**Who it is for**
- Robotics developers and small integrators who need a ready self-driving base and bolt their own cabinet, sensors or small arm on top.
- Sold through dealers, often one at a time. They service it with ordinary hand tools, and the battery must come out from above.

**What it is**
- A compact indoor mobile robot chassis with a flat load deck. About 200 a year.

**Load and duty**
- Payload 80 kg, its centre up to 100 mm ahead of or behind the middle of the deck and up to 150 mm above it.
- Modules bolt on with M6 screws into the load-bearing structure.
- Speed 1 m/s. Ramps up to 4 degrees, door sills up to 5 mm.
- 16 hours on one charge at an average draw of 105 W.

**Size and mass**
- At most 780 mm long, 520 mm wide and 440 mm high, controls included.
- Turns on the spot in a 900 mm aisle.
- At most 60 kg empty, so that two people can lift it.

**Sensing and safety**
- Sees at least 240 degrees round its front, 100 to 250 mm above the floor, whatever is loaded.
- Stops within 0.5 m from full speed on the level, fully loaded, on a latching stop button or loss of power.
- Backs into its dock, and stops if it touches someone on the way.
- With a flat battery, one person can push it away.
- No voltage above 60 V DC. Dry rooms, IP20.

**Must mate with**
- Our existing dock: two sprung contacts 36 mm apart, 146 mm above the floor, reaching 10 mm past its stop face. It gives 43.2 V at 5 A and guides by infrared.

**Cost**
- Parts and assembly under EUR 4,000. No more than EUR 10,000 for tooling in all.

**Design reasoning**

**Turning in 900 mm**

The aisle settles the plan before the size limits do. A 780 x 520 mm rectangle turning about its middle sweeps 937 mm, so I can't use both limits. I take 704 x 470 mm with 40 mm corners and put the two drive wheels near mid-length. The farthest point, a front corner, then runs 409 mm from the turning centre, which makes an 818 mm circle. Drive wheels at the rear would need only two castors, but the nose would sweep over 1.2 m. So it is two driven wheels in the middle and a swivel castor at each corner.

I plan with 54 kg empty and 134 kg loaded. A 4 degree ramp pulls back with 134 x 9.81 x sin 4° = 92 N. Rolling at 2 percent adds 26 N. On a 165 mm tyre that is 118 x 0.0825 / 2 = 4.9 N m per wheel. A 6.5 inch hub motor gives 6 N m continuously and 18 N m at peak, and 1 m/s is only 116 rpm. The alternative is a gearmotor beside each wheel. With an 80 mm body on the axle and 14 mm of wheel travel, its top would reach z 137, while my floor plate can lie at 110. It would push everything up by nearly 30 mm and add a gearbox to service. The hub motor wins.

**Grip without lifting the castors**

Six wheels on a real floor need suspension, or the drive wheels hang over the first dip. Two spring-applied 8 N m brakes pull 2 x 8 / 0.0825 = 194 N. At a grip of 0.4 that needs 485 N on the tyres. If springs alone gave it, an empty robot weighing 530 N would keep 45 N for four castors and wander. Softer springs would let the loaded robot slide.

So each drive wheel shares a rocker with the front castor ahead of it. The pivot lies 175 mm ahead of the axle. Going forward, the castor touches the floor 71 mm ahead of the pivot, so the tyre gains 71/175 = 0.41 of that castor's load. Grip grows with the payload and with the weight that braking throws forward. A level spring supplies the base load: 173 N at 127 mm above the pivot gives 126 N at the tyre, and the arm and motor add their weight. I estimate 185 N per tyre empty and 260 N with 80 kg in the middle. Full braking then asks a grip of 194/520 = 0.37.

With the tyre on the floor, a 5 mm sill under the castor turns the rocker by 5/246, or 1.2 degrees. I allow 4.5 each way, ended by rubber buffers.

The arm is 10 mm S235 plate. Tyre and castor both stand outboard of it, by 51 and 30 mm. With the load forward and the brakes on, I estimate 280 and 350 N on them, which tilts the arm with about 25 N m. Two bronze bushes 28 mm apart take this, and the worse one sees about 1,200 N, or 12 MPa on 10 x 10 mm. The pin is 10 mm C45. An outrigger tube over each pair of pivot cheeks carries the load to a frame rail, because the 4 mm floor plate alone would flex there. The castors are rated at 80 kg each, and the worst carries about 36.

**A slot through the load path**

The scanner must see past any payload. On the deck, the first cabinet would blind it. Two scanners at opposite corners would see everything, but the second one eats into the cost. I put one low in the nose and leave a 50 mm slot round the front and sides, back to a wall at y -90. The wall's corners, 225 mm out and 208 mm behind the scanner, leave 265 degrees clear.

The price is a deck front without posts. Two folded 3 mm girders reach 206 mm beyond the wall, 173 mm deep there. With half the payload on one front deck screw, the strip under the girder's window sees about 30 MPa. The electronics shelf lies on the girders' feet and is also the slot's ceiling.

The battery goes behind the wall, on the frame's rails between the wheels. 16 h x 105 W is 1,680 Wh. Lead-acid at 35 Wh/kg would weigh 48 kg, most of the whole allowance. Lithium iron phosphate, 38.4 V and 50 Ah, holds 1,920 Wh in 16 kg and charges at 43.2 V. The mass limit also makes the deck 5 mm aluminium, about 4 kg; the same plate in steel would be 12. Its six M6 screws go into nuts in the steel girders, and a developer's module can use the same threads.

**Stopping, pushing, docking**

The stop button's first contact cuts the main contactor and the brake coils, and the second disables the driver. No software is needed, and loss of power does the same. For pushing with a flat battery, a hand-held 36 V battery comes in the box with its charger. It plugs into the rear panel and frees both brakes only while its button is held. Jacking the tyres off the floor would need no second battery, but the robot would then have no brake against the 92 N that pull it down a 4 degree ramp. With the tyres down, letting go brings back the 194 N. The two coils draw 36 W, so 72 Wh last two hours. The plug has four pins, so that it doesn't fit the charging socket, and it holds the main contactor open.

At the rear, two sonars watch the way back, and a switching edge stops the robot on touch. The charging contacts lie 4 mm inside that edge, within the dock's 10 mm reach, and diodes keep them dead when undocked. Each motor's leads are clipped once to the arm and once to the frame, so only a loop near the pivot flexes. The other rear leads run under the battery between the rails.

**Making 200 without injection moulds**

The tooling limit rules out injection moulds for covers this size. The upper cover and skirt are ABS strips cut flat and draped hot round simple forms. Trims are routed from sheet. Only the bumper, which is raked, bowed and round-edged, gets a vacuum-forming tool, with 1.5 degrees of draft.

The frame is laser-cut sheet and sawn 25 mm tube, located by tabs and a jig, then welded. Welding moves things, so whatever must align is cut afterwards: the pivot cheeks are reamed in pairs, the deck-nut holes are drilled through a jig, and the groove that aims each motor shaft is milled in the welded arm. The floor plate is S355, because only 11.5 mm of it remains outside each wheel opening and I allow a 1 kN knock there.

Assembly follows the layers: arms from below, struts, castors, battery, electronics on the wall, shelf, rear panel, skirt, nose, scanner, upper cover, deck. For a battery change, the deck's six screws, the hold-down's two nuts and the plugs come off, and the battery lifts out by its handles.

**Check against the brief**

- **Size:** met, 704 x 470 x 397 of 780 x 520 x 440 mm. Turning: met, 818 of 900 mm.
- **Mass:** to be weighed. The 54 kg I planned with is low, since the pieces as drawn add up to about 58 kg. That shifts the loaded sums here by a few percent.
- **Payload:** with 80 kg set 100 mm forward and both brakes on, I estimate 50 N left on the rear castors. To be tested on scales. Much farther forward, they lift.
- **M6 mounting:** met, six threads in the girders, of which a module can use five, since the sixth lies in the stop button's corner.
- **Speed and ramp:** met on motor rating, 4.9 of 6 N m.
- **Sill:** with the load forward it takes about 310 N from rest, against 436 N at peak torque, and a grip near 0.55. At a grip of 0.4 it is missed, so larger front castors and a stronger spring have to be worked out, then tested.
- **Running time:** met at 105 W with a new battery, 18 h; one that has lost an eighth of its capacity has to be replaced. Recharging after 16 h takes nearly 9 h at the dock's 5 A, so two full shifts every day don't quite balance.
- **View:** met, 265 degrees against 240, through a slot 142 to 192 mm up.
- **Stopping:** 194/138 = 1.41 m/s², so 0.36 m, but with the load set 100 mm back it needs a grip of about 0.43. The brakes have to close within about 0.1 s. To be tested. Down the steepest ramp it is about 0.69 m plus that delay.
- **Touch when reversing:** missed at the rear corners, since the edge leaves out 45 mm at each and has to run round them. Then to be tested, at 0.1 m/s.
- **People ahead:** missed. The front bumper has no switch and relies on scanner and camera, so a software fault could drive 138 kg into someone at 1 m/s. Before release it needs a safety-rated scanner whose protective field trips the stop circuit directly and at full speed reaches beyond the 0.69 m stop and its delay down a ramp; whether one fits the slot and the EUR 4,000 has to be worked out. The model doesn't have it.
- **Pushing:** to be tested. With the brakes freed, rolling takes 26 N on the level and 118 N up a 4 degree ramp, which one person can push. The push force has to be tested with the driver dead, since its dynamic brake may then drag on the motors.
- **Voltage:** met, 43.2 of 60 V. **Dock fit:** met on contact pitch, 36 mm, height, 146 mm, and reach, 4 of 10 mm; docking to be tested. **IP20:** missed as drawn, since the floor plate's arm openings leave gaps over 20 mm where 12.5 is the limit, and its 132 x 130 mm service window is open. They need shields and a cover, then a test.
- **Battery out from above:** met, 200 mm wide between girders 224 mm apart, once the deck and any module on it are off. **Hand tools:** keys and spanners fit the screws and nuts, but access for a motor change has to be tried.
- **Cost:** not costed. Draped covers, laser-cut steel, a single scanner and bought motors serve it. Parts and assembly have to be priced against EUR 4,000, and all tooling against EUR 10,000.

Two more limits remain. Empty, a start at peak torque or an abrupt stop in reverse lifts the nose, and with the load set back a start at peak torque can do so too. The driver therefore has to be set to ramp the start, and reversing is kept to 0.1 m/s. Nothing holds the robot to that speed when it is pushed by hand, and letting go of the release button brakes it fully, so it is to be pushed nose first, and backwards only at a crawl. A label by the release socket has to say so. A payload must also leave the stop button's corner of the deck free.

design.py (build123d, millimetres) builds the pieces and their assembly, and ends with product, the parts list, where each made piece names the folder of its shop programs. Its other words: bodies: what moves as one, the first standing still; joins: how the copies of a body hold; joints: a tree, each at 0 in the pose drawn; stops: copies that meet at the end of a range; loops: pins that close a linkage; rolls: how it runs on the floor; springs: their two ends; cables: drawn only; order: each copy with the way it comes from, and how far; show: about six seconds of the product at work; along: threaded on before the wire is fixed; carries: the load of its use; yearly: how many are made in a year; spec: the ratings, loads, sizes and flows of such a product; drives: what moves each axis; tools: tool points with their payload. Part 1 of 3:

FILE: design.py
"""Compact indoor mobile robot chassis, 80 kg payload. The nose points to -y, the robot's left is +x."""

import functools
import math

from build123d import *


SIDES = (-1, 1)  # right, left
UP = (Align.CENTER, Align.CENTER, Align.MIN)
DOWN = (Align.CENTER, Align.CENTER, Align.MAX)

# Body in plan
LENGTH, WIDTH, HEIGHT = 704, 470, 397
HALF = WIDTH / 2
REAR_Y = 340
CORNER_R = 40
BOW_R = 1400  # the front is bowed
DECK_FRONT, SLOT_FRONT, NOSE_FRONT = -351, -332, -357  # the bow's crown at the deck, the slot and the bumper's lower edge
SLOT_BACK = -90

# Body in height
SKIRT_Z, TRIM_Z, FLOOR_Z, CEILING_Z, COVER_Z, DECK_Z = 96, 130, 142, 192, 202, 370
COVER_LEAN = 6.5  # degrees: the cover's front leans back toward the slot
NOSE_RAKE = (SLOT_FRONT - NOSE_FRONT) / (FLOOR_Z - SKIRT_Z)  # the bumper runs out so far for each mm that it falls
WALL = 3  # ABS covers
BOND = 0.2  # cement line and fitting gap between cover pieces

# Deck
DECK_T, DECK_LIP, DECK_EDGE, DECK_LEAD_IN = 5, 1.5, 0.5, 1  # broken edge above, lead-in below
DECK_PLAY, DECK_GAP = 2, 1.5  # the rebate under the lip takes the formed cover with its scatter, and the gap keeps the payload off it
DECK_HOLES = [(side * x, y) for side in SIDES for x, y in ((175, 256), (175, -90), (148, -280))]
DECK_SINK_D, DECK_SINK = 11, 3.5  # ISO 7380 M6 heads lie below the deck's face
STOP_AT = (-144, 271)
STOP_HOLE, STOP_PANEL, STOP_POCKET_D = 16.2, 3, 30  # 16 mm panel switch

# Trims, bumper and slot floor
TRIM_T = 10
TRIM_INNER_X, TRIM_INNER_FRONT, TRIM_INNER_REAR, TRIM_INNER_R = 206, -299, 318, 6  # the upper trim passes over the frame
SWEEP_Y, SWEEP_OUTER_R, SWEEP_INNER_R = 275, 33, 26  # the side trim sweeps up behind the light
TRIM_SEAM_Y, BUMPER_SEAM_Y = -278, -290
NOSE_REAR = -220  # where the nose's solid ends, behind both seams
BUMPER_EDGE_R, BUMPER_DRAFT = 4, 1.5  # round edge and draft of the formed shell
FLOOR_LEDGE = 12  # rebate in the front trim that carries the floor
BLOCK, BLOCK_L, BLOCK_PILOT = 16, 25, 3.2  # cemented screw blocks
SKIRT_BLOCK_YS, REAR_BLOCK_X = (-255, -120, 130, 245), 150
SKIRT_BLOCKS = [(side * (HALF - WALL - BLOCK / 2), y) for side in SIDES for y in SKIRT_BLOCK_YS] + [(side * REAR_BLOCK_X, REAR_Y - WALL - BLOCK / 2) for side in SIDES]
FLOOR_BLOCKS = [(side * x, y) for side in SIDES for x, y in ((190, -125), (62, -278))]

# Side light
LIGHT_Z, LENS_H, LENS_POINT, LENS_T = 165, 28, 8, 3
BAR_REAR, BAR_L = 276, 253
CHEVRON_REAR, CHEVRON_L, CHEVRON_PITCH = 14, 31, 39
CHEVRON_YS = (CHEVRON_REAR, CHEVRON_REAR - CHEVRON_PITCH)
BEZEL_X = HALF - TRIM_T  # outer face
LIGHT_Y, LIGHT_L, LIGHT_H, LIGHT_T, LIGHT_RIM, LIGHT_DEEP, LIGHT_R = 106, 352, 36, 8, 6, 6, 5  # tray behind the lenses
LIGHT_LEAD_Y, LIGHT_LEAD_D = -60, 5
STRIP_L, STRIP_W, STRIP_T, STRIP_LEDS = 325, 10, 0.8, 39  # 120 to the metre, behind opal lenses

# Front notch with its pane, and the lidar below it
NOTCH_W, NOTCH_TOP, NOTCH_FOOT_Y = 100, 231, -314
PANE_TILT, PANE_T, PANE_H, PANE_SILL = 27, 2, 40, 2
CAMERA = (90, 25, 25)  # depth camera
CAMERA_UP, CAMERA_SCREW_X, CAMERA_PLUG_X = 23, 22.5, 36  # from the pane's foot; two M3 threads 45 apart
HOOD_W, HOOD_TOP, HOOD_REAR, HOOD_WALL = 112, 248, -287, 3
LIDAR_Y, LIDAR_BASE, LIDAR_BASE_H, LIDAR_HEAD_D, LIDAR_H = -298, 60, 33, 46, 78
LIDAR_ROOM, LIDAR_SCREW_PITCH, LIDAR_LEAD_H = 62, 48, 16

# Window for the rear panel
PORT_W, PORT_H, PORT_Z, PORT_R = 230, 54, 153, 8
EDGE, EDGE_Z = (380, 25, NOSE_FRONT + LENGTH - REAR_Y), 99  # switching edge under it, backed by the base plate's edge
EDGE_LEAD_X, EDGE_LEAD_Z, EDGE_LEAD_HOLE = 131, 119, 8  # its lead and plug pass the skirt behind it
SONAR_X, SONAR_Z, SONAR, SONAR_NUT = 148, 160, (18, 26, 22), (24, 4)  # one on each side of the window: thread, its length, flange; nut across flats, high
SONAR_PLUG_X, SENSOR_FLANGE, SENSOR_PLUG, SENSOR_PLAY = 4.5, 2, (7, 6), 0.2
TAB_X, TAB_YS = 214, (-75.5, 185, 300)  # the upper cover's screws
CLEAR = {3: 3.4, 4: 4.5, 6: 6.6}  # ISO 273 clearance holes
WIDE_HOLE = 5  # for 4 mm screws where a piece is lined up before they are tightened

# Wheels
TRACK, AXLE_Y, TYRE_D, TYRE_W, TYRE_EDGE_R = 362, 10, 165, 54, 18
AXLE_Z = TYRE_D / 2
HUB_D, HUB_X, HUB_CAP_D, HUB_CAP_X = 100, 31, 36, 34  # outer face of the hub motor, from the tyre's middle
CASTOR_X, CASTOR_YS, CASTOR_D, CASTOR_W, CASTOR_TRAIL = 160, (-262, 254), 80, 40, 26
CASTOR_H, CASTOR_PLATE, CASTOR_PITCH, CASTOR_T = 110, (86, 66), (70, 50), 2.5
CASTOR_RACE_D, CASTOR_RACE_H, CASTOR_PIN, CASTOR_HUB = 50, 9, 8, 42
CASTORS = [(side * CASTOR_X, y) for y in CASTOR_YS for side in SIDES]
CASTOR_HOLES = [(x + i * CASTOR_PITCH[0] / 2, y + j * CASTOR_PITCH[1] / 2) for x, y in CASTORS for i in SIDES for j in SIDES]
REAR_CASTOR_HOLES = [(x, y) for x, y in CASTOR_HOLES if y > 0]  # in the base plate; the front castors ride on the swing arms

# Inside the 6.5 inch hub motor with its brake
RIM_D, RIM_WALL, RIM_W = 126, 4, 50
RIM_BORE = RIM_D - 2 * RIM_WALL
STATOR_D, STATOR_ROOT_D, STATOR_W, STATOR_SLOTS, STATOR_TOOTH, AIR_GAP = 104, 72, 22, 27, 5, 0.6
STATOR_TIP, STATOR_MOUTH = 2, 3  # each slot opens between two tooth tips, and is wound through that mouth
STATOR_Z, MAGNETS, MAGNET_T, WINDING_END = -5, 30, 3, 4
BRAKE_D, BRAKE_FROM, BRAKE_TO, BRAKE_GAP, LINING_BORE = 88, 11, 23, 0.2, 56  # springs apply it, its coil lets it go; drawn released
SHAFT_D, SHAFT_FLATS, SHAFT_BORE, SHAFT_COLLAR_D, SHAFT_END = 17, 14, 9, 22, 75
BEARING_D, BEARING_W, BEARING_SPLIT_D, BEARING_XS = 35, 10, 23, (-27, 17)  # 6003-2RS

# Welded frame
BASE_Z, BASE_T, BASE_FRONT, BASE_INSET = CASTOR_H, 4, -345.5, 3.5
BASE_TOP = BASE_Z + BASE_T
WHEEL_ROOM, ARM_ROOM = (150, 220, -80, 108), (104, 160, -24, 98)  # openings in the base plate: x from, to, y from, to; the hub's cap passes with 5 mm
CARRIER_ROOM, NECK_ROOM = (111, 209, -304, -198), (120, 140, -210, -180)  # for the front castor's carrier and the arm's neck
LIDAR_PLUG_ROOM, SERVICE_WINDOW = (24, 30), (-66, 66, -240, -110)  # the window gives a hand the way to the lidar's plug
TUBE, TUBE_WALL = 25, 1.5
RAIL_X, RAIL_FRONT, RAIL_REAR = 90, -286, 304
OUTRIGGER_Y, OUTRIGGER_L = -160, 68  # lies over each pair of pivot cheeks and takes their load to the rail
SHEET_T = 2
TOP_Z = DECK_Z - DECK_T  # upper face of the girders
TOP_W, TOP_FRONT, TOP_REAR, TOP_FLANGE, TOP_T = 404, -296, 314, 45, 3
TOP_EDGE = ((160, TOP_REAR), (160, -58), (112, -58), (112, -94), (160, -132), (160, -190), (132, -262), (132, TOP_FRONT))  # a girder's inner edge
ACCESS_X, ACCESS_YS, ACCESS_D = 181, (-260, -184), 15  # a driver reaches the outer screws of shelf, computer and power board through the girders
LEDGE_X, LEDGE_REAR, LEDGE_TOP = 176, SLOT_BACK - 1, CEILING_Z + TOP_T  # each gusset's foot is folded inward and carries the shelf
GUSSET_Z, GUSSET_RUN, GUSSET_WINDOW, WINDOW_R = 200, 90, (-268, -120, 224, 326), 12
POST_L = TOP_Z - TOP_T - BASE_TOP
POST_X, FRONT_POST_X = 183, 130
POSTS = [(side * x, y) for side in SIDES for x, y in zip((FRONT_POST_X, POST_X, POST_X), TAB_YS)]
POST_VENT_D, POST_VENT_Z = 4, 15
CROSS_L, CROSS_DROP = 2 * POST_X - TUBE, 8  # between the rear posts
TAB_FROM, TAB_TO, TAB_T = POST_X + TUBE / 2, 221, 4
BULKHEAD_REAR = SLOT_BACK + SHEET_T
TENON, TENON_SHORT, TENON_X, BULKHEAD_SLOT = 20, 0.5, 145, 3  # the bulkhead's tenons centre it on the base plate and space the girders
NUT_ROOM, NUT_ROOM_R = (30, 25), 8  # notches in the bulkhead for the press that sets the deck's nuts
CLINCH_HOLE, CLINCH_BODY = {4: 5.4, 6: 8.7}, {4: (7.9, 2), 6: (11, 4)}  # self-clinching nuts, the hardened kind for sheet to 90 HRB
STANDOFF_D, STANDOFF_H = 4.2, 8  # self-clinching standoffs M3
MOTOR_GROMMET, GROMMET, SMALL_GROMMET = (35, 28, 42, 2.2), (25, 19, 31, 2), (20, 15, 25, 2)  # hole, bore, flange, lip; the leads' plugs pass them
LEAD_X, LEAD_Y, LEAD_Z, BASE_GROMMET_Y = 55, -74, 218, -66  # the motor leads come up behind the bulkhead
LOOM_X, LAMP_X, FEED_X, FEED_Z = 17, 162, 98, 338  # where the rear looms, the lights' leads and the battery's leads pass it
BULKHEAD_GROMMETS = [(side * x, LEAD_Z) for x in (LOOM_X, LAMP_X) for side in SIDES] + [(FEED_X, FEED_Z)]
MOTOR_GROMMETS, SCAN_GROMMET = [(side * LEAD_X, LEAD_Z) for side in SIDES], (-LOOM_X, BASE_TOP + SMALL_GROMMET[2] / 2)
LOOM_CLIP, LOOM_CLIP_BASE, LOOM_CLIP_WALL, LOOM_CLIP_Z = (8, 10, 9), 16, 1.5, 192  # for the lights' leads, behind the bulkhead
DUCT_X, DUCT_CLIP_YS = 45, (30, 190)  # the rear looms lie under the battery, between the rails and away from the tyres
P_CLIP_W, P_CLIP_T, P_CLIP_BEND, P_CLIP_GAP, P_CLIP_HOLE, P_CLIP_SCREW, P_CLIP_END = 10, 1.2, 1, 0.2, 4.4, 8, 13  # screw and end from the loop's bore
DUCT_CLIP_D, LEAD_CLIP_D = 12, 8  # the smaller squeezes a motor's 6 mm lead and its brake's 3 mm lead, which are sleeved together there
DUCT_SCREWS = [(side * (DUCT_X - DUCT_CLIP_D / 2 - P_CLIP_SCREW), y) for side in SIDES for y in DUCT_CLIP_YS]
LEAD_CLIP_SCREW, ARM_CLIP_Y, FRAME_CLIP_Z = LEAD_CLIP_D / 2 + P_CLIP_SCREW, -85, 178  # one clip on the arm near its pivot, one behind the bulkhead
LEAD_STANDOFF_D, LEAD_STANDOFF_H = 7.1, 12  # self-clinching standoffs M4 hold the second in line with the base plate's grommet
LEAD_STANDOFFS = [(side * (LEAD_X + LEAD_CLIP_SCREW), FRAME_CLIP_Z) for side in SIDES]

# Suspension
# Each arm is a rocker, with the drive wheel behind its low pivot and the front castor ahead of it. Going forward, the tyre presses with
# the spring's share plus 0.4 of that castor's load, so that its grip grows with the payload and with the weight that braking throws forward.
ARM_X, ARM_T, ARM_DEEP, ARM_EYE_R, ARM_EDGE_R = 130, 10, 30, 19, 3
PIVOT_Y, PIVOT_Z, SWING = -165, 58, 4.5
STRUT_Z, STRUT_L, HORN_Y = 185, 130, 84
HORN_R, HORN_NECK_Z, HORN_ROOT = 11, 168, (54, 86)  # the horn's front and rear edge where it passes the base plate
LUG_Y, LUG_R, LUG_LAP, LUG_GAP = HORN_Y - STRUT_L, 12, 15, TUBE  # a lug on each side of a front post anchors the strut
DROOP_Y, BUMP_Y, SPUR_TOP, NOSE_DEEP, TAIL_STEP = 112, 146, 158, 14, 3  # the horn's spur meets a buffer on the plate, the arm's tail one under it
NECK_FRONT, NECK_REAR, NECK_KNEE_Z, NECK_TOP, NECK_ROOT_Y = -224, -190, 100, 126, -140  # the neck rises behind the circle that the castor sweeps
CARRIER_W, CARRIER_FRONT, CARRIER_REAR, CARRIER_T, CARRIER_R = 88, -296, -207, 8, 9
HALVING_Y = -215  # neck and carrier are slotted into each other to here, which sets the castor's place and height
DROOP_BUFFER, BUMP_BUFFER = (20, 16.8, 10, 6, 15, 1.5), (30, 25.2, 15, 8, 20, 2)  # across the plate and the tip, high, thread, stud, plate
DROOP_BUFFERS, BUMP_BUFFERS = ([(side * ARM_X, y) for side in SIDES] for y in (DROOP_Y, BUMP_Y))
PIN_D, HORN_PIN_D, PIN_PLAY, PIN_HEAD, PIN_HEAD_H, PIN_END, PIN_LEAD_IN, END_PLAY = 10, 8, 0.06, 4, 3, 2, 0.4, 0.3
E_CLIPS = {PIN_D: (8, 16, 1), HORN_PIN_D: (6, 12, 0.7)}  # DIN 6799: groove, outside, thickness
BUSH_D, BUSH_L, BUSH_FLANGE_D, BUSH_FLANGE = 16, 10, 22, 3
BOSS_D, BOSS_L = 22, 32
CHEEK_T, CHEEK_W, CHEEK_R, CHEEK_SLOPE = 4, 60, 14, 77
CHEEK_GAP = BOSS_L + 2 * BUSH_FLANGE + 2 * END_PLAY
CHEEK_XS = [side * (ARM_X + way * (CHEEK_GAP + CHEEK_T) / 2) for side in SIDES for way in SIDES]
LUG_XS = [side * (ARM_X + way * (LUG_GAP + CHEEK_T) / 2) for side in SIDES for way in SIDES]
FOOT, GROOVE_PLAY = (40, 48, 20), 0.06  # its groove is milled after welding, in line with the pivot's bore, and aims the wheel
CLAMP_PITCH, CLAMP_H, CLAMP_GAP = (26, 28), 12, 0.5  # its four M6 screws are tightened to 5 N m
CLAMP_Z, SHAFT_SHOULDER = AXLE_Z + SHAFT_FLATS / 2, TRACK / 2 - ARM_X - FOOT[0] / 2
FOOT_TOP = CLAMP_Z - CLAMP_GAP
CLEVIS_D, CLEVIS_FLATS, CLEVIS_SLOT, CLEVIS_AHEAD, CLEVIS_THROAT, CLEVIS_BACK = 22, 18, ARM_T + 0.8, 10, 13, 22  # along the strut from the horn pin
PIN_FLOAT = 0.8  # leaves the clip room over two welded and coated cheeks
PIVOT_GRIP, LUG_GRIP = (gap + 2 * CHEEK_T + PIN_FLOAT for gap in (CHEEK_GAP, LUG_GAP))
HORN_GRIP = CLEVIS_FLATS + END_PLAY
ROD_D, ROD_END, ROD_PLAY = 10, 92, 0.08
SLEEVE_D, SLEEVE_HEAD_D, SLEEVE_HEAD_L, SLEEVE_NOSE_D, SLEEVE_PITCH = 16, 24, 20, 13.6, 1.5
SLEEVE_L, SLEEVE_THREAD, SLEEVE_RELIEF, SLEEVE_BORE = 66, 44, 3, 44  # from the lug pin back; M16 x 1.5; run back, the nuts leave the spring slack
SEAT_D, SEAT_T, SEAT_SPIGOT_D, SEAT_SPIGOT = 30, 3, 21.4, 4
# 7.5 N/mm x 23 = 173 N. With the rocker's share each tyre presses with 185 N empty, and with 260 N under 80 kg in the middle of the deck.
SPRING_D, SPRING_WIRE, SPRING_COILS, SPRING_FREE, SPRING_FITTED = 28, 3, 7, 81, 58
ADJUSTER_AF, ADJUSTER_H = 24, 8  # ISO 4035 M16 x 1.5

# Battery
BATTERY, BATTERY_Y = (200, 320, 180), 98
BATTERY_SOCKET, POWER_SOCKET_AT, CHARGE_SOCKET_AT = (30, 22, 16), (80, 0), (45, 0)  # the second also carries the BMS's CAN
HANDLE, HANDLE_OPENING, HANDLE_X = (16, 130, 38), (106, 30), 45
TRAY_T, TRAY_PLAY, TRAY_H, TRAY_CORNER, TRAY_WINDOW = 1.5, 0.5, 25, 8, (132, 244)
TRAY_Z = BASE_TOP + TUBE
BATTERY_TOP = TRAY_Z + TRAY_T + BATTERY[2]
TIE_YS, TIE_L, TIE_Z = (BATTERY_Y - 171, BATTERY_Y + 171), 235, 337
HOLD_W, HOLD_H, HOLD_L = 36, 16, 360
PAD, PAD_SQUEEZE = (30, 300, 5), 1.5  # foam under the hold-down
HOLD_Z = BATTERY_TOP + PAD[2] - PAD_SQUEEZE

# Electrics on the bulkhead (x and z of the middle; width, height, depth; screws)
DRIVER_AT, DRIVER, DRIVER_SCREWS = (0, 300), (150, 97, 31), [(i * 70, j * 30) for i in SIDES for j in SIDES]
FUSE_AT, FUSE, FUSE_SCREWS = (FEED_X, 268), (24, 70, 26), [(0, j * 29) for j in SIDES]
CONTACTOR_AT, CONTACTOR, CONTACTOR_SCREWS = (152, 300), (40, 68, 48), [(0, j * 28) for j in SIDES]
EAR_T = 2
BULKHEAD_SCREWS = [(at[0] + x, at[1] + z) for at, screws in ((DRIVER_AT, DRIVER_SCREWS), (FUSE_AT, FUSE_SCREWS), (CONTACTOR_AT, CONTACTOR_SCREWS)) for x, z in screws]

# Electrics on the shelf
SHELF_W, SHELF_T, SHELF_REAR, SHELF_HOOD_Y = 388, 3, SLOT_BACK - 3, -283  # 5 mm of play to each girder
SHELF_SCREW_X, SHELF_SCREW_YS, SHELF_SLOT = 184, (-284, -112), 9
SHELF_SCREWS = [(side * SHELF_SCREW_X, y) for side in SIDES for y in SHELF_SCREW_YS]
COMPUTER_AT, COMPUTER, COMPUTER_SCREWS = (-112, -222), (150, 100, 45), [(i * 70, j * 35) for i in SIDES for j in SIDES]
IMU_AT, IMU, IMU_SCREWS = (0, -222), (36, 52, 15), [(0, j * 22) for j in SIDES]
BOARD_AT, BOARD_R, BOARD_HOLE = (112, -222), 3, 3.2
BOARD_HALF, BOARD_FRONT, BOARD_REAR, BOARD_T = 70, -45, 75, 1.6
BOARD_SCREWS = [(x, j * 40) for x in (-65, 0, 65) for j in SIDES] + [(i * 40, 70) for i in SIDES]
BOARD_SOCKETS = {
    **{"battery": (48, 31), "charge": (19, 31), "dock": (54, 69), "charger": (22, 68), "main switch": (6, 69)},
    **{"release": (-8, 69), "left brake": (-24, 69), "right brake": (-56, 69), "battery bus": (-62, 53), "rear sensors": (-49, 53), "edge": (2.5, 31)},
    **{"stop": (-14, 36), "start": (-29, 36), "coil": (-42, 36), "driver bus": (-54, 36), "computer bus": (-63, 18)},
    **{"computer": (-63, -22), "lidar": (-50, -36), "right light": (-38, -36), "left light": (-26, -36)},
}
MOUNT_Z = LEDGE_TOP + STANDOFF_H
SHELF_STANDOFFS = [(at[0] + x, at[1] + y) for at, screws in ((COMPUTER_AT, COMPUTER_SCREWS), (IMU_AT, IMU_SCREWS), (BOARD_AT, BOARD_SCREWS)) for x, y in screws]
ANTENNA, ANTENNA_Y, ANTENNA_Z = (50, 14, 1), -200, 290
LIDAR_BRACKET, LIDAR_BRACKET_SCREWS = (100, 76), [(i * 42, j * 22) for i in SIDES for j in SIDES]
LIDAR_SCREWS = [(i * LIDAR_SCREW_PITCH / 2, j * LIDAR_SCREW_PITCH / 2) for i in SIDES for j in SIDES]

# Rear panel
PANEL_Y, PANEL_W, PANEL_H, PANEL_FOOT, PANEL_T = 333, 250, 74, 26, 3
PANEL_SCREWS = [(side * x, PANEL_Y - 15) for side in SIDES for x in (38, 113)]
SWITCH_X, SWITCH_CUT, START_X, RELEASE_X, START_HOLE, SOCKET_X, SOCKET_HOLE = 92, (28.5, 22), -60, 60, 19.2, -88, 16.2
NUT_SEAT = 2  # push buttons and socket have their nuts so far from their flanges as sold
GX_THREAD, GX_FRONT, GX_BACK, GX_FLANGE_D, GX_FLANGE, GX_BORE, GX_PITCH, GX_PIN, GX_CUP = 16, 11.5, 7.5, 19, 2.5, 13.2, 7.6, 2, 4.5  # GX16 sockets
CONTACT, CONTACT_X, CONTACT_SUNK, CONTACT_Y, CONTACT_Z = (28, 24, 3), 18, 1, 343, 146  # 4 mm short of the switching edge; the dock's contacts are sprung
RECEIVER_Z, RECEIVER, RECEIVER_NUT = 172, (12, 18, 14), (16, 3)  # over the contacts, it follows the dock's infrared beams
CONTACT_STUD = 20  # carries two nuts; the lead's eye between them and the stud's clinched head are left out
CONTACT_SCREW_SEAT = 3  # under the heads of the block's screws
BASE_M4 = [(x, LIDAR_Y + y) for x, y in LIDAR_BRACKET_SCREWS] + PANEL_SCREWS + DUCT_SCREWS
CONTACT_BLOCK, CONTACT_SCREW_X, CONTACT_WINDOW = (92, 36, CONTACT_Y - PANEL_Y - CONTACT[2] + CONTACT_SUNK), 40, (60, 22)

# Stop button
STOP_RISE, STOP_HEAD_D, STOP_HEAD_H, STOP_COLLAR_D, STOP_COLLAR_H, STOP_TRAVEL = HEIGHT - DECK_Z, 30, 10, 25, 8, 4
STOP_STEM_D, STOP_THREAD, STOP_THREAD_L, STOP_NUT_D, STOP_NUT_H, STOP_DEEP = 13, 16, 9.5, 20, 4, 28

# Standard parts
HEADS = {"button": {3: (5.7, 1.65, 2), 4: (7.6, 2.2, 2.5), 6: (10.5, 3.3, 4)}, "cap": {6: (10, 6, 5)}, "pan": {4.2: (8, 3.5, 2.5)}}  # across, high, key
NUTS = {4: (7, 3.2), 6: (10, 5.2), 8: (13, 6.8)}  # ISO 4032: across flats, high
WASHERS = {4: (9, 4.3, 0.8), 6: (12, 6.4, 1.6)}  # ISO 7089

# Cargo
CARTON, CARTONS, CARTON_TURN = (272, 280, 174), ((-37, -122), (-28, -110)), -6


# ---------------------------------------------------------------- outlines


def plan(front, inset=0.0, rear=REAR_Y):
    """The body's outline: straight sides and rear, a bowed front with its crown at front, round corners."""
    with BuildSketch() as outline:
        with Locations((0, rear - inset)):
            Rectangle(WIDTH - 2 * inset, rear - front + CORNER_R, align=(Align.CENTER, Align.MAX))
        with Locations((0, front + BOW_R)):
            Circle(BOW_R - inset, mode=Mode.INTERSECT)
        fillet(outline.vertices(), CORNER_R - inset)
    return outline.sketch


def beyond(y):
    """All of the plan that lies behind y."""
    with BuildSketch() as region:
        with Locations((0, y)):
            Rectangle(2 * WIDTH, 2 * LENGTH, align=(Align.CENTER, Align.MIN))
    return region.sketch


@functools.cache
def cover_body(inset):
    """The solid inside the upper cover's skin: upright sides and rear, a leaning front."""
    lean = math.radians(COVER_LEAN)
    leaning = Plane((0, DECK_FRONT, DECK_Z), (1, 0, 0), (0, -math.sin(lean), math.cos(lean)))
    with BuildPart() as body:
        extrude(Plane.XY.offset(CEILING_Z) * plan(DECK_FRONT - 2 * CORNER_R, inset), DECK_Z - CEILING_Z)
        extrude(leaning * plan(0, inset, rear=LENGTH + 2 * CORNER_R), DECK_Z, both=True, mode=Mode.INTERSECT)
    return body.part


def nose_body(low, high, inset=0.0, edge=0.0, draft=0.0):
    """The raked solid of the nose between two heights, its upper edge rounded."""
    with BuildPart() as body:
        for z in (low, high):
            narrower = (z - SKIRT_Z) * math.tan(math.radians(draft))
            front = NOSE_FRONT + (z - SKIRT_Z) * NOSE_RAKE + inset * (math.hypot(1, NOSE_RAKE) - 1) - narrower
            with BuildSketch(Plane.XY.offset(z)):
                add(plan(front, inset + narrower, rear=NOSE_REAR))
        loft(ruled=True)
        if edge:
            fillet(body.faces().sort_by(Axis.Z)[-1].edges(), edge)
    return body.part


def sweep_up(z, radius, front):
    """Seen from the side (y, z): all that lies above z, from front back to where the trim sweeps up."""
    with BuildSketch() as region:
        with Locations((front, z)):
            Rectangle(SWEEP_Y + radius - front, DECK_Z - z, align=Align.MIN)
        fillet(region.vertices().group_by(Axis.X)[-1].sort_by(Axis.Y)[0], radius)
    return region.sketch


def arrow(length, grow=0.0):
    """A lens that points to -x, with its rear corners at x = 0."""
    with BuildSketch() as lens:
        Polygon((0, LENS_H / 2), (-length, LENS_H / 2), (-length - LENS_POINT, 0), (-length, -LENS_H / 2), (0, -LENS_H / 2), (-LENS_POINT, 0), align=None)
        if grow:
            offset(amount=grow, kind=Kind.INTERSECTION)
    return lens.sketch


# The pane's plane: the origin at its foot, y up its slope, z outward and down.
PANE = Plane((0, NOTCH_FOOT_Y, CEILING_Z), (1, 0, 0), (0, -math.cos(math.radians(PANE_TILT)), -math.sin(math.radians(PANE_TILT))))
CAMERA_BACK = PANE_T + 1 + CAMERA[2]  # behind the pane's face


# ---------------------------------------------------------------- skin


def make_deck():
    with BuildPart() as deck:
        extrude(plan(DECK_FRONT), -DECK_LIP)
        chamfer(deck.edges().group_by(Axis.Z)[-1], DECK_EDGE)
        extrude(plan(DECK_FRONT + 1, WALL + DECK_PLAY), -DECK_T)
        chamfer(deck.edges().group_by(Axis.Z)[0], DECK_LEAD_IN)
        with Locations(*DECK_HOLES):
            CounterBoreHole(CLEAR[6] / 2, DECK_SINK_D / 2, DECK_SINK)
        with Locations(STOP_AT):
            Hole(STOP_HOLE / 2)
        with Locations((*STOP_AT, -STOP_PANEL)):
            Cylinder(STOP_POCKET_D / 2, DECK_T, align=DOWN, mode=Mode.SUBTRACT)
    return deck.part


def make_upper_cover():
    low, high = COVER_Z + BOND, DECK_Z - DECK_LIP - DECK_GAP
    with BuildPart() as cover:
        add(cover_body(0))
        add(cover_body(WALL), mode=Mode.SUBTRACT)
        with Locations((0, 0, low)):
            Box(2 * WIDTH, 2 * LENGTH, high - low, align=UP, mode=Mode.INTERSECT)
        with Locations((0, DECK_FRONT, NOTCH_TOP)):
            Box(NOTCH_W, 2 * CORNER_R, NOTCH_TOP, align=DOWN, mode=Mode.SUBTRACT)
        with Locations((0, REAR_Y, low)):  # the rear seam is welded shut with ABS rod but drawn open
            Box(BOND, 4 * WALL, DECK_Z, align=UP, mode=Mode.SUBTRACT)
    return cover.part


def make_upper_trim():
    """The left half of the ring under the cover; turned over, it is the right half."""
    with BuildPart() as trim:
        with BuildSketch() as ring:
            add(plan(SLOT_FRONT))
            with Locations((0, (TRIM_INNER_FRONT + TRIM_INNER_REAR) / 2)):
                RectangleRounded(2 * TRIM_INNER_X, TRIM_INNER_REAR - TRIM_INNER_FRONT, TRIM_INNER_R, mode=Mode.SUBTRACT)
            with Locations((0, SLOT_FRONT)):
                Rectangle(NOTCH_W, 2 * CORNER_R, mode=Mode.SUBTRACT)
            with Locations((BOND / 2, 0)):
                Rectangle(WIDTH, 2 * LENGTH, align=(Align.MIN, Align.CENTER), mode=Mode.INTERSECT)
        extrude(ring.sketch, TRIM_T / 2, both=True)
        with Locations(*[(TAB_X, y) for y in TAB_YS]):
            Hole(CLEAR[4] / 2)
    return trim.part


def hood_room():
    """The room behind the cover's notch, and between the two upper trims."""
    low = COVER_Z + BOND
    with BuildPart() as room:
        with Locations((0, 0, CEILING_Z)):
            Box(NOTCH_W - 2 * BOND, 2 * LENGTH, low - CEILING_Z, align=UP)
        with Locations((0, 0, low)):
            Box(HOOD_W, 2 * LENGTH, HOOD_TOP - low, align=UP)
        add(cover_body(WALL + BOND), mode=Mode.INTERSECT)
        extrude(beyond(HOOD_REAR), DECK_Z, mode=Mode.SUBTRACT)
    return room.part


def make_camera_hood():
    """In the pane's plane, lying on its back."""
    with BuildPart() as hood:
        add(PANE.to_local_coords(hood_room()))
        split(bisect_by=Plane.XY.offset(-CAMERA_BACK - HOOD_WALL), keep=Keep.TOP)
        with Locations((0, PANE_SILL)):  # the notch between two cheeks, and the pane's seat
            Box(NOTCH_W, 2 * PANE_H, PANE_H, align=UP, mode=Mode.SUBTRACT)
            Box(NOTCH_W, PANE_H, PANE_T, align=(Align.CENTER, Align.MIN, Align.MAX), mode=Mode.SUBTRACT)
        with BuildSketch():  # the camera's pocket
            with Locations((0, CAMERA_UP)):
                RectangleRounded(CAMERA[0] + 1, CAMERA[1] + 1, 3)
        extrude(amount=-CAMERA_BACK, mode=Mode.SUBTRACT)
        with Locations(*[(side * CAMERA_SCREW_X, CAMERA_UP) for side in SIDES]):
            Hole(CLEAR[3] / 2)
        with Locations((CAMERA_PLUG_X, CAMERA_UP, -CAMERA_BACK)):
            Box(14, 10, HOOD_WALL, align=DOWN, mode=Mode.SUBTRACT)  # for the USB-C plug
    return hood.part


def make_camera_window():
    with BuildPart() as window:
        Box(NOTCH_W - 2 * BOND, PANE_H - 2 * BOND, PANE_T, align=UP)
    return window.part


def make_skirt():
    """Drawn on its inner face and thickened, so that its edges are square to the sheet."""
    with BuildPart() as form:
        extrude(Plane.XY.offset(SKIRT_Z) * plan(NOSE_FRONT - CORNER_R, WALL), CEILING_Z - BOND - SKIRT_Z)
        extrude(beyond(BUMPER_SEAM_Y + BOND), DECK_Z, mode=Mode.INTERSECT)
        extrude(Plane.YZ * sweep_up(TRIM_Z, SWEEP_OUTER_R, NOSE_FRONT), WIDTH, both=True, mode=Mode.SUBTRACT)
    flanks = form.faces().filter_by(lambda face: abs(face.normal_at().X) > 0.5 or face.normal_at().Y > 0.99)
    with BuildPart() as skirt:
        thicken(flanks, WALL)
        with BuildSketch(Plane.XZ.offset(-REAR_Y)):
            with Locations((0, PORT_Z)):
                RectangleRounded(PORT_W, PORT_H, PORT_R)
            with Locations(*[(side * SONAR_X, SONAR_Z) for side in SIDES]):
                Circle((SONAR[0] + SENSOR_PLAY) / 2)
            with Locations((EDGE_LEAD_X, EDGE_LEAD_Z)):
                Circle(EDGE_LEAD_HOLE / 2)
        extrude(amount=WALL, mode=Mode.SUBTRACT)
    return skirt.part


def make_side_trim():
    """Lies flat: x is the robot's y, y its height."""
    with BuildPart() as trim:
        with BuildSketch() as side:
            add(sweep_up(TRIM_Z, SWEEP_OUTER_R - BOND, TRIM_SEAM_Y + BOND))
            add(sweep_up(FLOOR_Z, SWEEP_INNER_R, TRIM_SEAM_Y), mode=Mode.SUBTRACT)
            Rectangle(2 * LENGTH, 2 * (CEILING_Z - BOND), mode=Mode.INTERSECT)
        extrude(side.sketch, TRIM_T)
    return trim.part


def make_light_bezel():
    """Lies flat: x is the robot's y, y its height."""
    with BuildPart() as bezel:
        with BuildSketch():
            with Locations((SLOT_BACK, TRIM_Z)):
                Rectangle(SWEEP_Y + SWEEP_OUTER_R - SLOT_BACK, CEILING_Z - BOND - TRIM_Z, align=Align.MIN)
            with Locations((BAR_REAR, LIGHT_Z)):
                add(arrow(BAR_L, BOND), mode=Mode.SUBTRACT)
            with Locations(*[(y, LIGHT_Z) for y in CHEVRON_YS]):
                add(arrow(CHEVRON_L, BOND), mode=Mode.SUBTRACT)
        extrude(amount=WALL)
    return bezel.part


def make_bar_lens():
    with BuildPart() as lens:
        extrude(arrow(BAR_L), LENS_T, dir=(0, 0, 1))
    return lens.part


def make_chevron_lens():
    with BuildPart() as lens:
        extrude(arrow(CHEVRON_L), LENS_T, dir=(0, 0, 1))
    return lens.part


def make_light_tray():
    with BuildPart() as tray:
        with BuildSketch():
            RectangleRounded(LIGHT_L, LIGHT_H, LIGHT_R)
        extrude(amount=-LIGHT_T)
        with BuildSketch():
            RectangleRounded(LIGHT_L - 2 * LIGHT_RIM, LIGHT_H - 2 * LIGHT_RIM, LIGHT_R)
        extrude(amount=-LIGHT_DEEP, mode=Mode.SUBTRACT)
        with Locations((LIGHT_LEAD_Y - LIGHT_Y, 0)):
            Hole(LIGHT_LEAD_D / 2)
    return tray.part


def lidar_notch():
    with BuildSketch() as notch:
        with Locations((0, LIDAR_Y)):
            RectangleRounded(LIDAR_ROOM, LIDAR_ROOM, 5)
    return notch.sketch


def carrier_rooms():
    """The front castors' carriers rise and fall through these."""
    x0, x1, front, rear = CARRIER_ROOM
    with BuildSketch() as rooms:
        for side in SIDES:
            add(between(side * x0, side * x1, front, rear, CARRIER_R))
    return rooms.sketch


def make_bumper():
    with BuildPart() as bumper:
        add(nose_body(SKIRT_Z, TRIM_Z, 0, BUMPER_EDGE_R, BUMPER_DRAFT))
        add(nose_body(SKIRT_Z - WALL, TRIM_Z - WALL, WALL, BUMPER_EDGE_R - WALL, BUMPER_DRAFT), mode=Mode.SUBTRACT)
        extrude(beyond(BUMPER_SEAM_Y), DECK_Z, mode=Mode.SUBTRACT)
        extrude(lidar_notch(), DECK_Z, mode=Mode.SUBTRACT)
        extrude(carrier_rooms(), DECK_Z, mode=Mode.SUBTRACT)  # in its top flange, under the trim
    return bumper.part


def make_front_trim():
    with BuildPart() as trim:
        add(nose_body(TRIM_Z, FLOOR_Z))
        extrude(Plane.XY.offset(FLOOR_Z) * plan(SLOT_FRONT, TRIM_T), -WALL, mode=Mode.SUBTRACT)
        extrude(plan(SLOT_FRONT, TRIM_T + FLOOR_LEDGE), DECK_Z, mode=Mode.SUBTRACT)
        extrude(beyond(TRIM_SEAM_Y), DECK_Z, mode=Mode.SUBTRACT)
        extrude(lidar_notch(), DECK_Z, mode=Mode.SUBTRACT)
    return trim.part


def make_slot_floor():
    with BuildPart() as floor:
        with BuildSketch():
            add(plan(SLOT_FRONT, TRIM_T + BOND))
            add(beyond(SLOT_BACK - BOND), mode=Mode.SUBTRACT)
            add(lidar_notch(), mode=Mode.SUBTRACT)
        extrude(amount=WALL)
    return floor.part


def make_skirt_block():
    with BuildPart() as block:
        Box(BLOCK, BLOCK_L, BLOCK, align=UP)
        Hole(BLOCK_PILOT / 2)
    return block.part


def make_floor_block():
    with BuildPart() as block:
        Box(BLOCK, BLOCK, BLOCK_L, align=UP)
        Hole(BLOCK_PILOT / 2)
    return block.part


# ---------------------------------------------------------------- frame


def between(x0, x1, y0, y1, radius=0.0):
    with BuildSketch() as patch:
        with Locations(((x0 + x1) / 2, (y0 + y1) / 2)):
            RectangleRounded(abs(x1 - x0), abs(y1 - y0), radius) if radius else Rectangle(abs(x1 - x0), abs(y1 - y0))
    return patch.sketch


def channel(width, height, t, radius):
    """Section of a folded channel: the web lies on y = 0, the flanges rise."""
    with BuildSketch() as section:
        RectangleRounded(width, 4 * height, radius + t, align=(Align.CENTER, Align.MIN))
        with Locations((0, t)):
            RectangleRounded(width - 2 * t, 4 * height - 2 * t, radius, align=(Align.CENTER, Align.MIN), mode=Mode.SUBTRACT)
        Rectangle(2 * width, 2 * height, mode=Mode.INTERSECT)
    return section.sketch


def make_base_plate():
    with BuildPart() as plate:
        with BuildSketch():
            add(plan(BASE_FRONT, BASE_INSET, rear=REAR_Y + BASE_INSET - WALL))  # the skirt bears on its rear edge
            for side in SIDES:
                for x0, x1, front, rear in (WHEEL_ROOM, ARM_ROOM, NECK_ROOM):
                    add(between(side * x0, side * x1, front, rear, 4), mode=Mode.SUBTRACT)
            add(carrier_rooms(), mode=Mode.SUBTRACT)
            add(between(*SERVICE_WINDOW, WINDOW_R), mode=Mode.SUBTRACT)
            add(lidar_notch(), mode=Mode.SUBTRACT)
            with Locations((0, LIDAR_Y + LIDAR_ROOM / 2)):
                RectangleRounded(*LIDAR_PLUG_ROOM, 4, mode=Mode.SUBTRACT)
            with Locations(*[(x, PIVOT_Y) for x in CHEEK_XS]):
                Rectangle(CHEEK_T + BOND, TENON + BOND, mode=Mode.SUBTRACT)
            with Locations(*[(side * TENON_X, BULKHEAD_REAR + BOND / 2) for side in SIDES]):
                Rectangle(TENON + BOND, BULKHEAD_SLOT, align=(Align.CENTER, Align.MAX), mode=Mode.SUBTRACT)
        extrude(amount=BASE_T)
        for d, places in (
            (CLINCH_HOLE[6], REAR_CASTOR_HOLES),
            (WIDE_HOLE, SKIRT_BLOCKS + FLOOR_BLOCKS),
            (CLEAR[6], [(0, y) for y in TIE_YS]),
            (MOTOR_GROMMET[0], [(side * LEAD_X, BASE_GROMMET_Y) for side in SIDES]),
            (6, DROOP_BUFFERS),
            (8, BUMP_BUFFERS),
            (4, BASE_M4),
        ):
            with Locations(*places):
                Hole(d / 2)
    return plate.part


def tube(length):
    with BuildPart() as cut:
        with BuildSketch():
            RectangleRounded(TUBE, TUBE, 2 * TUBE_WALL)
            RectangleRounded(TUBE - 2 * TUBE_WALL, TUBE - 2 * TUBE_WALL, TUBE_WALL, mode=Mode.SUBTRACT)
        extrude(amount=length)
    return cut.part


def make_rail():
    return tube(RAIL_REAR - RAIL_FRONT)


def make_outrigger():
    return tube(OUTRIGGER_L)


def make_cross_member():
    return tube(CROSS_L)


def make_post():
    with BuildPart() as post:
        add(tube(POST_L))
        with Locations(Plane.XZ), Locations((0, POST_VENT_Z)):  # vents the welded tube
            Hole(POST_VENT_D / 2)
    return post.part


def make_bulkhead():
    """Lies flat: y is its height, the front face is up."""
    half, top = TOP_W / 2 - TOP_T - BOND, TOP_Z - TOP_T
    with BuildPart() as wall:
        with BuildSketch() as outline:
            add(between(-half, half, BASE_TOP, top))
            chamfer(outline.vertices().group_by(Axis.Y)[-1], TOP_T + 1)
            add(between(-BEZEL_X + WALL + BOND, BEZEL_X - WALL - BOND, TRIM_Z + 1, CEILING_Z - BOND))
            with Locations(*[(side * RAIL_X, BASE_TOP) for side in SIDES]):
                RectangleRounded(TUBE + 2 * BOND, 2 * (TUBE + BOND), 2 * TUBE_WALL, mode=Mode.SUBTRACT)
            with Locations(*[(x, top) for x, y in DECK_HOLES if y == SLOT_BACK]):
                RectangleRounded(NUT_ROOM[0], 2 * NUT_ROOM[1], NUT_ROOM_R, mode=Mode.SUBTRACT)
            for x in (side * TENON_X for side in SIDES):
                add(between(x - TENON / 2, x + TENON / 2, BASE_Z + TENON_SHORT, TOP_Z - TENON_SHORT))
        extrude(amount=SHEET_T)
        for d, places in (
            (MOTOR_GROMMET[0], MOTOR_GROMMETS),
            (GROMMET[0], BULKHEAD_GROMMETS),
            (SMALL_GROMMET[0], [SCAN_GROMMET]),
            (CLINCH_HOLE[4], BULKHEAD_SCREWS),
            (LEAD_STANDOFF_D, LEAD_STANDOFFS),
        ):
            with Locations(*places):
                Hole(d / 2)
    return wall.part


def make_left_girder():
    """A folded angle under the deck; its flange deepens into a gusset under the overhang, whose foot carries the shelf."""
    flange_z, outer = TOP_Z - TOP_FLANGE, TOP_W / 2
    with BuildPart() as girder:
        with BuildSketch(Plane.XZ.offset(-TOP_REAR)):
            add(between(-outer, outer, CEILING_Z, TOP_Z, 2 * TOP_T))
            add(between(TOP_T - outer, outer - TOP_T, LEDGE_TOP, TOP_Z - TOP_T, TOP_T), mode=Mode.SUBTRACT)
            add(between(-outer, LEDGE_X, CEILING_Z, GUSSET_Z), mode=Mode.SUBTRACT)
        extrude(amount=TOP_REAR - TOP_FRONT)
        with BuildSketch() as top:
            Polygon((outer, TOP_FRONT), (outer, TOP_REAR), *TOP_EDGE, align=None)
            fillet(top.vertices().filter_by(lambda corner: corner.X < outer), WINDOW_R)
        extrude(amount=TOP_Z, mode=Mode.INTERSECT)
        with BuildSketch(Plane.YZ):
            Polygon((LEDGE_REAR, CEILING_Z), (TOP_REAR, CEILING_Z), (TOP_REAR, flange_z), (LEDGE_REAR + GUSSET_RUN, flange_z), (LEDGE_REAR, GUSSET_Z), align=None)
            add(between(*GUSSET_WINDOW, WINDOW_R))
        extrude(amount=TOP_W, mode=Mode.SUBTRACT)
        with Locations((TENON_X, SLOT_BACK + SHEET_T / 2, TOP_Z)):
            Box(TENON + BOND, SHEET_T + BOND, TOP_T, align=DOWN, mode=Mode.SUBTRACT)
        for d, z, places in (
            (CLINCH_HOLE[6], TOP_Z, [(x, y) for x, y in DECK_HOLES if x > 0]),  # drilled through one jig once the frame is welded
            (ACCESS_D, TOP_Z, [(ACCESS_X, y) for y in ACCESS_YS + SHELF_SCREW_YS]),
            (4, LEDGE_TOP, [(SHELF_SCREW_X, y) for y in SHELF_SCREW_YS]),  # M4
        ):
            with Locations(*[(x, y, z) for x, y in places]):
                Cylinder(d / 2, TOP_T, align=DOWN, mode=Mode.SUBTRACT)
    return girder.part


def make_right_girder():
    return mirror(make_left_girder(), Plane.YZ)


def make_cover_tab():
    with BuildPart() as tab:
        extrude(between(TAB_FROM - TAB_X, TAB_TO - TAB_X, -TUBE / 2, TUBE / 2), -TAB_T)
        Hole(4 / 2)  # M4
    return tab.part


def make_pivot_cheek():
    """Lies flat, with the pivot at the origin. It hangs under the base plate."""
    root = BASE_Z - PIVOT_Z
    with BuildPart() as cheek:
        with BuildSketch() as outline:
            with Locations((0, root)):
                Trapezoid(CHEEK_W, root + CHEEK_R, CHEEK_SLOPE, rotation=180, align=(Align.CENTER, Align.MIN))
                Rectangle(TENON, BASE_T - TENON_SHORT, align=(Align.CENTER, Align.MIN))
            fillet(outline.vertices().group_by(Axis.Y)[0], CHEEK_R)
        extrude(amount=CHEEK_T / 2, both=True)
        Hole(PIN_D / 2)
    return cheek.part


def make_strut_lug():
    """Lies flat, with its pin at the origin. It stands on the base plate and laps the side of a front post."""
    front, foot = BULKHEAD_REAR + TUBE - LUG_LAP - LUG_Y, BASE_TOP - STRUT_Z
    with BuildPart() as lug:
        with BuildSketch() as outline:
            add(between(front, LUG_R, foot, LUG_R))
            fillet(outline.vertices().group_by(Axis.Y)[-1], LUG_R)
        extrude(amount=CHEEK_T / 2, both=True)
        Hole(PIN_D / 2)
    return lug.part


def make_battery_tray():
    width, length = (size + 2 * (TRAY_PLAY + TRAY_T) for size in BATTERY[:2])
    with BuildPart() as tray:
        extrude(Plane.XZ * channel(width, TRAY_H, TRAY_T, TRAY_T), length / 2 - TRAY_CORNER, both=True)
        extrude(Plane.YZ * channel(length, TRAY_H, TRAY_T, TRAY_T), width / 2 - TRAY_CORNER, both=True)
        with BuildSketch():
            RectangleRounded(*TRAY_WINDOW, WINDOW_R)
        extrude(amount=TRAY_T, mode=Mode.SUBTRACT)
    return tray.part


def make_hold_down():
    with BuildPart() as bar:
        extrude(Plane.XZ * channel(HOLD_W, HOLD_H, TRAY_T, TRAY_T), HOLD_L / 2, both=True)
        with Locations(*[(0, y - BATTERY_Y) for y in TIE_YS]):
            Hole(CLEAR[6] / 2)
    return bar.part


def make_electronics_shelf():
    """Also the ceiling of the slot."""
    with BuildPart() as shelf:
        with BuildSketch():
            add(between(-SHELF_W / 2, SHELF_W / 2, TOP_FRONT, SHELF_REAR, 4))
            add(between(-HOOD_W / 2 - 2, HOOD_W / 2 + 2, DECK_FRONT, SHELF_HOOD_Y, 4), mode=Mode.SUBTRACT)
            with Locations(*SHELF_SCREWS):
                SlotOverall(SHELF_SLOT, WIDE_HOLE, mode=Mode.SUBTRACT)
        extrude(amount=SHELF_T)
        with Locations(*SHELF_STANDOFFS):
            Hole(STANDOFF_D / 2)
    return shelf.part


def make_lidar_bracket():
    with BuildPart() as bracket:
        with BuildSketch():
            RectangleRounded(*LIDAR_BRACKET, 6)
        extrude(amount=-SHEET_T)
        with Locations(*LIDAR_BRACKET_SCREWS):
            Hole(WIDE_HOLE / 2)
        with Locations(*LIDAR_SCREWS):
            Hole(CLEAR[3] / 2)
    return bracket.part


PORT = Plane((0, PANEL_Y, PORT_Z), (1, 0, 0), (0, 1, 0))  # the rear panel's outer face

def make_rear_panel():
    with BuildPart() as panel:
        section = Plane((0, PANEL_Y - PANEL_H, BASE_TOP), (0, 1, 0), (1, 0, 0))
        extrude(section * channel(2 * PANEL_H, PANEL_H, PANEL_T, PANEL_T), PANEL_W / 2, both=True)
        extrude(beyond(PANEL_Y - PANEL_FOOT), DECK_Z, mode=Mode.INTERSECT)
        with BuildSketch(PORT):
            with Locations((0, PORT_Z - CONTACT_Z)):
                RectangleRounded(*CONTACT_WINDOW, 4)
                with GridLocations(2 * CONTACT_SCREW_X, 0, 2, 1):
                    Circle(CLINCH_HOLE[4] / 2)
            with Locations((0, PORT_Z - RECEIVER_Z)):
                Circle((RECEIVER[0] + SENSOR_PLAY) / 2)
            with Locations((SWITCH_X, 0)):
                Rectangle(SWITCH_CUT[0] + 0.2, SWITCH_CUT[1])  # as the switch asks in sheet over 1.5 mm
            for x, d in ((START_X, START_HOLE), (RELEASE_X, SOCKET_HOLE), (SOCKET_X, SOCKET_HOLE)):
                with Locations((x, 0)):
                    Circle(d / 2)
        extrude(amount=-PANEL_T, mode=Mode.SUBTRACT)
        with Locations(*PANEL_SCREWS):
            Hole(WIDE_HOLE / 2)
    return panel.part


def make_contact_block():
    with BuildPart() as block:
        with BuildSketch():
            RectangleRounded(*CONTACT_BLOCK[:2], 4)
        extrude(amount=CONTACT_BLOCK[2])
        chamfer(block.faces().sort_by(Axis.Z)[-1].edges(), 1)
        with Locations(*[(side * CONTACT_X, 0, CONTACT_BLOCK[2]) for side in SIDES]):
            Box(CONTACT[0] + 0.6, CONTACT[1] + 0.6, CONTACT_SUNK, align=DOWN, mode=Mode.SUBTRACT)
            Hole(CLEAR[4] / 2)
        with Locations(*[(side * CONTACT_SCREW_X, 0, CONTACT_BLOCK[2]) for side in SIDES]):
            CounterBoreHole(CLEAR[4] / 2, 4.2, CONTACT_BLOCK[2] - CONTACT_SCREW_SEAT)
    return block.part


def make_charging_contact():
    with BuildPart() as contact:
        with BuildSketch():
            RectangleRounded(*CONTACT[:2], 2)
        extrude(amount=-CONTACT[2])
        Hole(4 / 2)  # for an M4 clinch stud
    return contact.part


def make_power_board():
    with BuildPart() as board:
        extrude(between(-BOARD_HALF, BOARD_HALF, BOARD_FRONT, BOARD_REAR, BOARD_R), BOARD_T)
        with Locations(*BOARD_SCREWS):
            Hole(BOARD_HOLE / 2)
    return board.part


# ---------------------------------------------------------------- suspension


def meeting(y, z, swing):
    """The point of the arm that comes to (y, z) when the wheel has risen by swing."""
    point = Vector(y - PIVOT_Y, z - PIVOT_Z).rotate(Axis.Z, -swing)
    return point.X + PIVOT_Y, point.Y + PIVOT_Z


def make_swing_arm():
    """Lies flat: x is the robot's y, y its height. The spur meets the droop buffer, the tail the bump buffer; the neck holds the castor's carrier."""
    belly, back = PIVOT_Z - ARM_DEEP / 2, PIVOT_Z + ARM_DEEP / 2
    droop_z, bump_z = BASE_TOP + DROOP_BUFFER[2], BASE_Z - BUMP_BUFFER[2]
    spur, spur_root = (meeting(y, droop_z, -SWING) for y in (DROOP_Y + DROOP_BUFFER[0] / 2, HORN_ROOT[1] + 6))
    tail, tail_root = (meeting(BUMP_Y + way * (BUMP_BUFFER[0] / 2 + 1), bump_z, SWING) for way in (1, -1))
    with BuildPart() as arm:
        with BuildSketch() as outline:
            Polygon(
                (PIVOT_Y, belly),
                (HORN_ROOT[1], belly),
                (tail[0], tail[1] - NOSE_DEEP),
                tail,
                tail_root,
                (tail_root[0] - 2 * TAIL_STEP, tail_root[1] - TAIL_STEP),
                (HORN_ROOT[1], back - TAIL_STEP),
                (HORN_ROOT[1], spur_root[1]),
                spur,
                (spur[0], SPUR_TOP),
                (HORN_Y + HORN_R, SPUR_TOP),
                (HORN_Y + HORN_R, STRUT_Z),
                (HORN_Y - HORN_R, STRUT_Z),
                (HORN_Y - HORN_R, HORN_NECK_Z),
                (HORN_ROOT[0], BASE_TOP),
                (HORN_ROOT[0], back),
                (NECK_ROOT_Y, back),
                (NECK_REAR, NECK_KNEE_Z),
                (NECK_REAR, BASE_Z + CARRIER_T),
                (CARRIER_REAR, NECK_TOP),
                (NECK_FRONT, NECK_TOP),
                (NECK_FRONT, NECK_KNEE_Z),
                (PIVOT_Y - ARM_DEEP / 2, PIVOT_Z - ARM_DEEP / 3),
                align=None,
            )
            fillet([v for v in outline.vertices() if math.dist((v.X, v.Y), (PIVOT_Y, PIVOT_Z)) > ARM_EYE_R and v.Y < STRUT_Z - 1], ARM_EDGE_R)
            add(between(NECK_FRONT, HALVING_Y, BASE_Z, BASE_Z + CARRIER_T + BOND), mode=Mode.SUBTRACT)
            for at, r, hole in (((HORN_Y, STRUT_Z), HORN_R, HORN_PIN_D), ((PIVOT_Y, PIVOT_Z), ARM_EYE_R, BOSS_D + BOND)):
                with Locations(at):
                    Circle(r)
                    Circle(hole / 2, mode=Mode.SUBTRACT)
            with Locations((AXLE_Y, FOOT_TOP)):  # the notch that places the foot
                Rectangle(FOOT[1] + BOND, FOOT[2], align=(Align.CENTER, Align.MAX), mode=Mode.SUBTRACT)
        extrude(amount=ARM_T / 2, both=True)
        with Locations((ARM_CLIP_Y, PIVOT_Z)):
            Hole(4 / 2)  # M4
    return arm.part


def make_castor_carrier():
    """The left one, about the castor's swivel; turned over, it is the right one."""
    neck = ARM_X - CASTOR_X
    with BuildPart() as carrier:
        with BuildSketch():
            with Locations((0, -CASTOR_YS[0])):
                add(between(-CARRIER_W / 2, CARRIER_W / 2, CARRIER_FRONT, CARRIER_REAR, CARRIER_R))
                add(between(neck - (ARM_T + BOND) / 2, neck + (ARM_T + BOND) / 2, HALVING_Y, CARRIER_REAR), mode=Mode.SUBTRACT)
        extrude(amount=CARRIER_T / 2, both=True)
        with GridLocations(*CASTOR_PITCH, 2, 2):
            Hole(6 / 2)  # M6
    return carrier.part


def make_arm_boss():
    with BuildPart() as boss:
        Cylinder(BOSS_D / 2, BOSS_L)
        Hole(BUSH_D / 2)
        chamfer(boss.edges().filter_by(GeomType.CIRCLE), 0.5)
    return boss.part


def make_arm_foot():
    """The motor's shaft lies in its groove, on one of its flats."""
    with BuildPart() as foot:
        Box(*FOOT, align=DOWN)
        Box(FOOT[0], SHAFT_D + GROOVE_PLAY, SHAFT_FLATS - CLAMP_GAP, align=DOWN, mode=Mode.SUBTRACT)
        chamfer(foot.edges().filter_by(Axis.X).group_by(Axis.Z)[-1].sort_by(Axis.Y)[1:3], 0.5)
        with GridLocations(*CLAMP_PITCH, 2, 2):
            Hole(6 / 2)  # M6
    return foot.part


def make_shaft_clamp():
    """Presses the motor's shaft into the arm's foot."""
    with BuildPart() as clamp:
        Box(*FOOT[:2], CLAMP_H, align=UP)
        with GridLocations(*CLAMP_PITCH, 2, 2):
            Hole(CLEAR[6] / 2)
    return clamp.part


def pin(d, grip):
    """A headed pin with a groove for a DIN 6799 clip; the head bears at z = 0."""
    groove, _, clip = E_CLIPS[d]
    with BuildPart() as turned:
        Cylinder((d + PIN_HEAD) / 2, PIN_HEAD_H, align=UP)
        Cylinder((d - PIN_PLAY) / 2, grip + clip + PIN_END, align=DOWN)
        ends = turned.faces().sort_by(Axis.Z)
        chamfer(ends[0].edges() + ends[-1].edges(), 0.5)
        with Locations((0, 0, -grip)):
            Cylinder(d, clip + 0.05, align=DOWN, mode=Mode.SUBTRACT)
            Cylinder(groove / 2, clip + 0.05, align=DOWN)
        chamfer(turned.edges().filter_by_position(Axis.Z, -grip - 0.01, -grip + 0.01).sort_by(SortBy.RADIUS)[-1], PIN_LEAD_IN)
    return turned.part


def make_pivot_pin():
    return pin(PIN_D, PIVOT_GRIP)


def make_lug_pin():
    return pin(PIN_D, LUG_GRIP)


def make_horn_pin():
    return pin(HORN_PIN_D, HORN_GRIP)


def make_spring_rod():
    """Along z from the horn pin, which lies along x."""
    with BuildPart() as rod:
        with Locations((0, 0, -CLEVIS_AHEAD)):
            Cylinder(CLEVIS_D / 2, CLEVIS_AHEAD + CLEVIS_BACK, align=UP)
        Cylinder(SLEEVE_D / 2, CLEVIS_BACK + SEAT_T + SEAT_SPIGOT, align=UP)
        Cylinder((ROD_D - ROD_PLAY) / 2, ROD_END, align=UP)
        ends = rod.faces().sort_by(Axis.Z)
        chamfer(ends[0].edges() + ends[-1].edges(), 1)
        with Locations((0, 0, CLEVIS_THROAT)):
            Box(CLEVIS_SLOT, 2 * CLEVIS_D, 2 * CLEVIS_D, align=DOWN, mode=Mode.SUBTRACT)
            with GridLocations(CLEVIS_FLATS + CLEVIS_D, 0, 2, 1):
                Box(CLEVIS_D, 2 * CLEVIS_D, 2 * CLEVIS_D, align=DOWN, mode=Mode.SUBTRACT)
        with Locations(Plane.YZ):
            Hole(HORN_PIN_D / 2)
    return rod.part


def make_spring_sleeve():
    """Along -z from the lug pin, which lies along x."""
    with BuildPart() as sleeve:
        with Locations((0, 0, -SLEEVE_HEAD_L / 2 - SLEEVE_RELIEF)):
            Cylinder(SLEEVE_D / 2, SLEEVE_THREAD, align=DOWN)  # M16 x 1.5
        chamfer(sleeve.faces().sort_by(Axis.Z)[0].edges(), (SLEEVE_D - SLEEVE_NOSE_D) / 2)
        Cylinder(SLEEVE_NOSE_D / 2, SLEEVE_L, align=DOWN)
        Cylinder(SLEEVE_HEAD_D / 2, SLEEVE_HEAD_L)
        chamfer(sleeve.edges().filter_by(GeomType.CIRCLE).group_by(SortBy.RADIUS)[-1], 0.5)
        with Locations(Plane.XY.offset(-SLEEVE_L).reverse()):
            CounterSinkHole(ROD_D / 2, ROD_D / 2 + 0.5, SLEEVE_BORE, 90)
        with Locations(Plane.YZ):
            Hole(PIN_D / 2)
    return sleeve.part


def make_spring_seat():
    with BuildPart() as seat:
        Cylinder(SEAT_D / 2, SEAT_T, align=UP)
        Cylinder(SEAT_SPIGOT_D / 2, SEAT_T + SEAT_SPIGOT, align=UP)
        chamfer(seat.faces().sort_by(Axis.Z)[-1].edges(), 0.5)
        Hole((SLEEVE_D + BOND) / 2)
    return seat.part


def make_spring():
    # The room that the coil takes at its fitted length
    with BuildPart() as spring:
        Cylinder(SPRING_D / 2, SPRING_FITTED, align=UP)
        Hole(SPRING_D / 2 - SPRING_WIRE)
    return spring.part
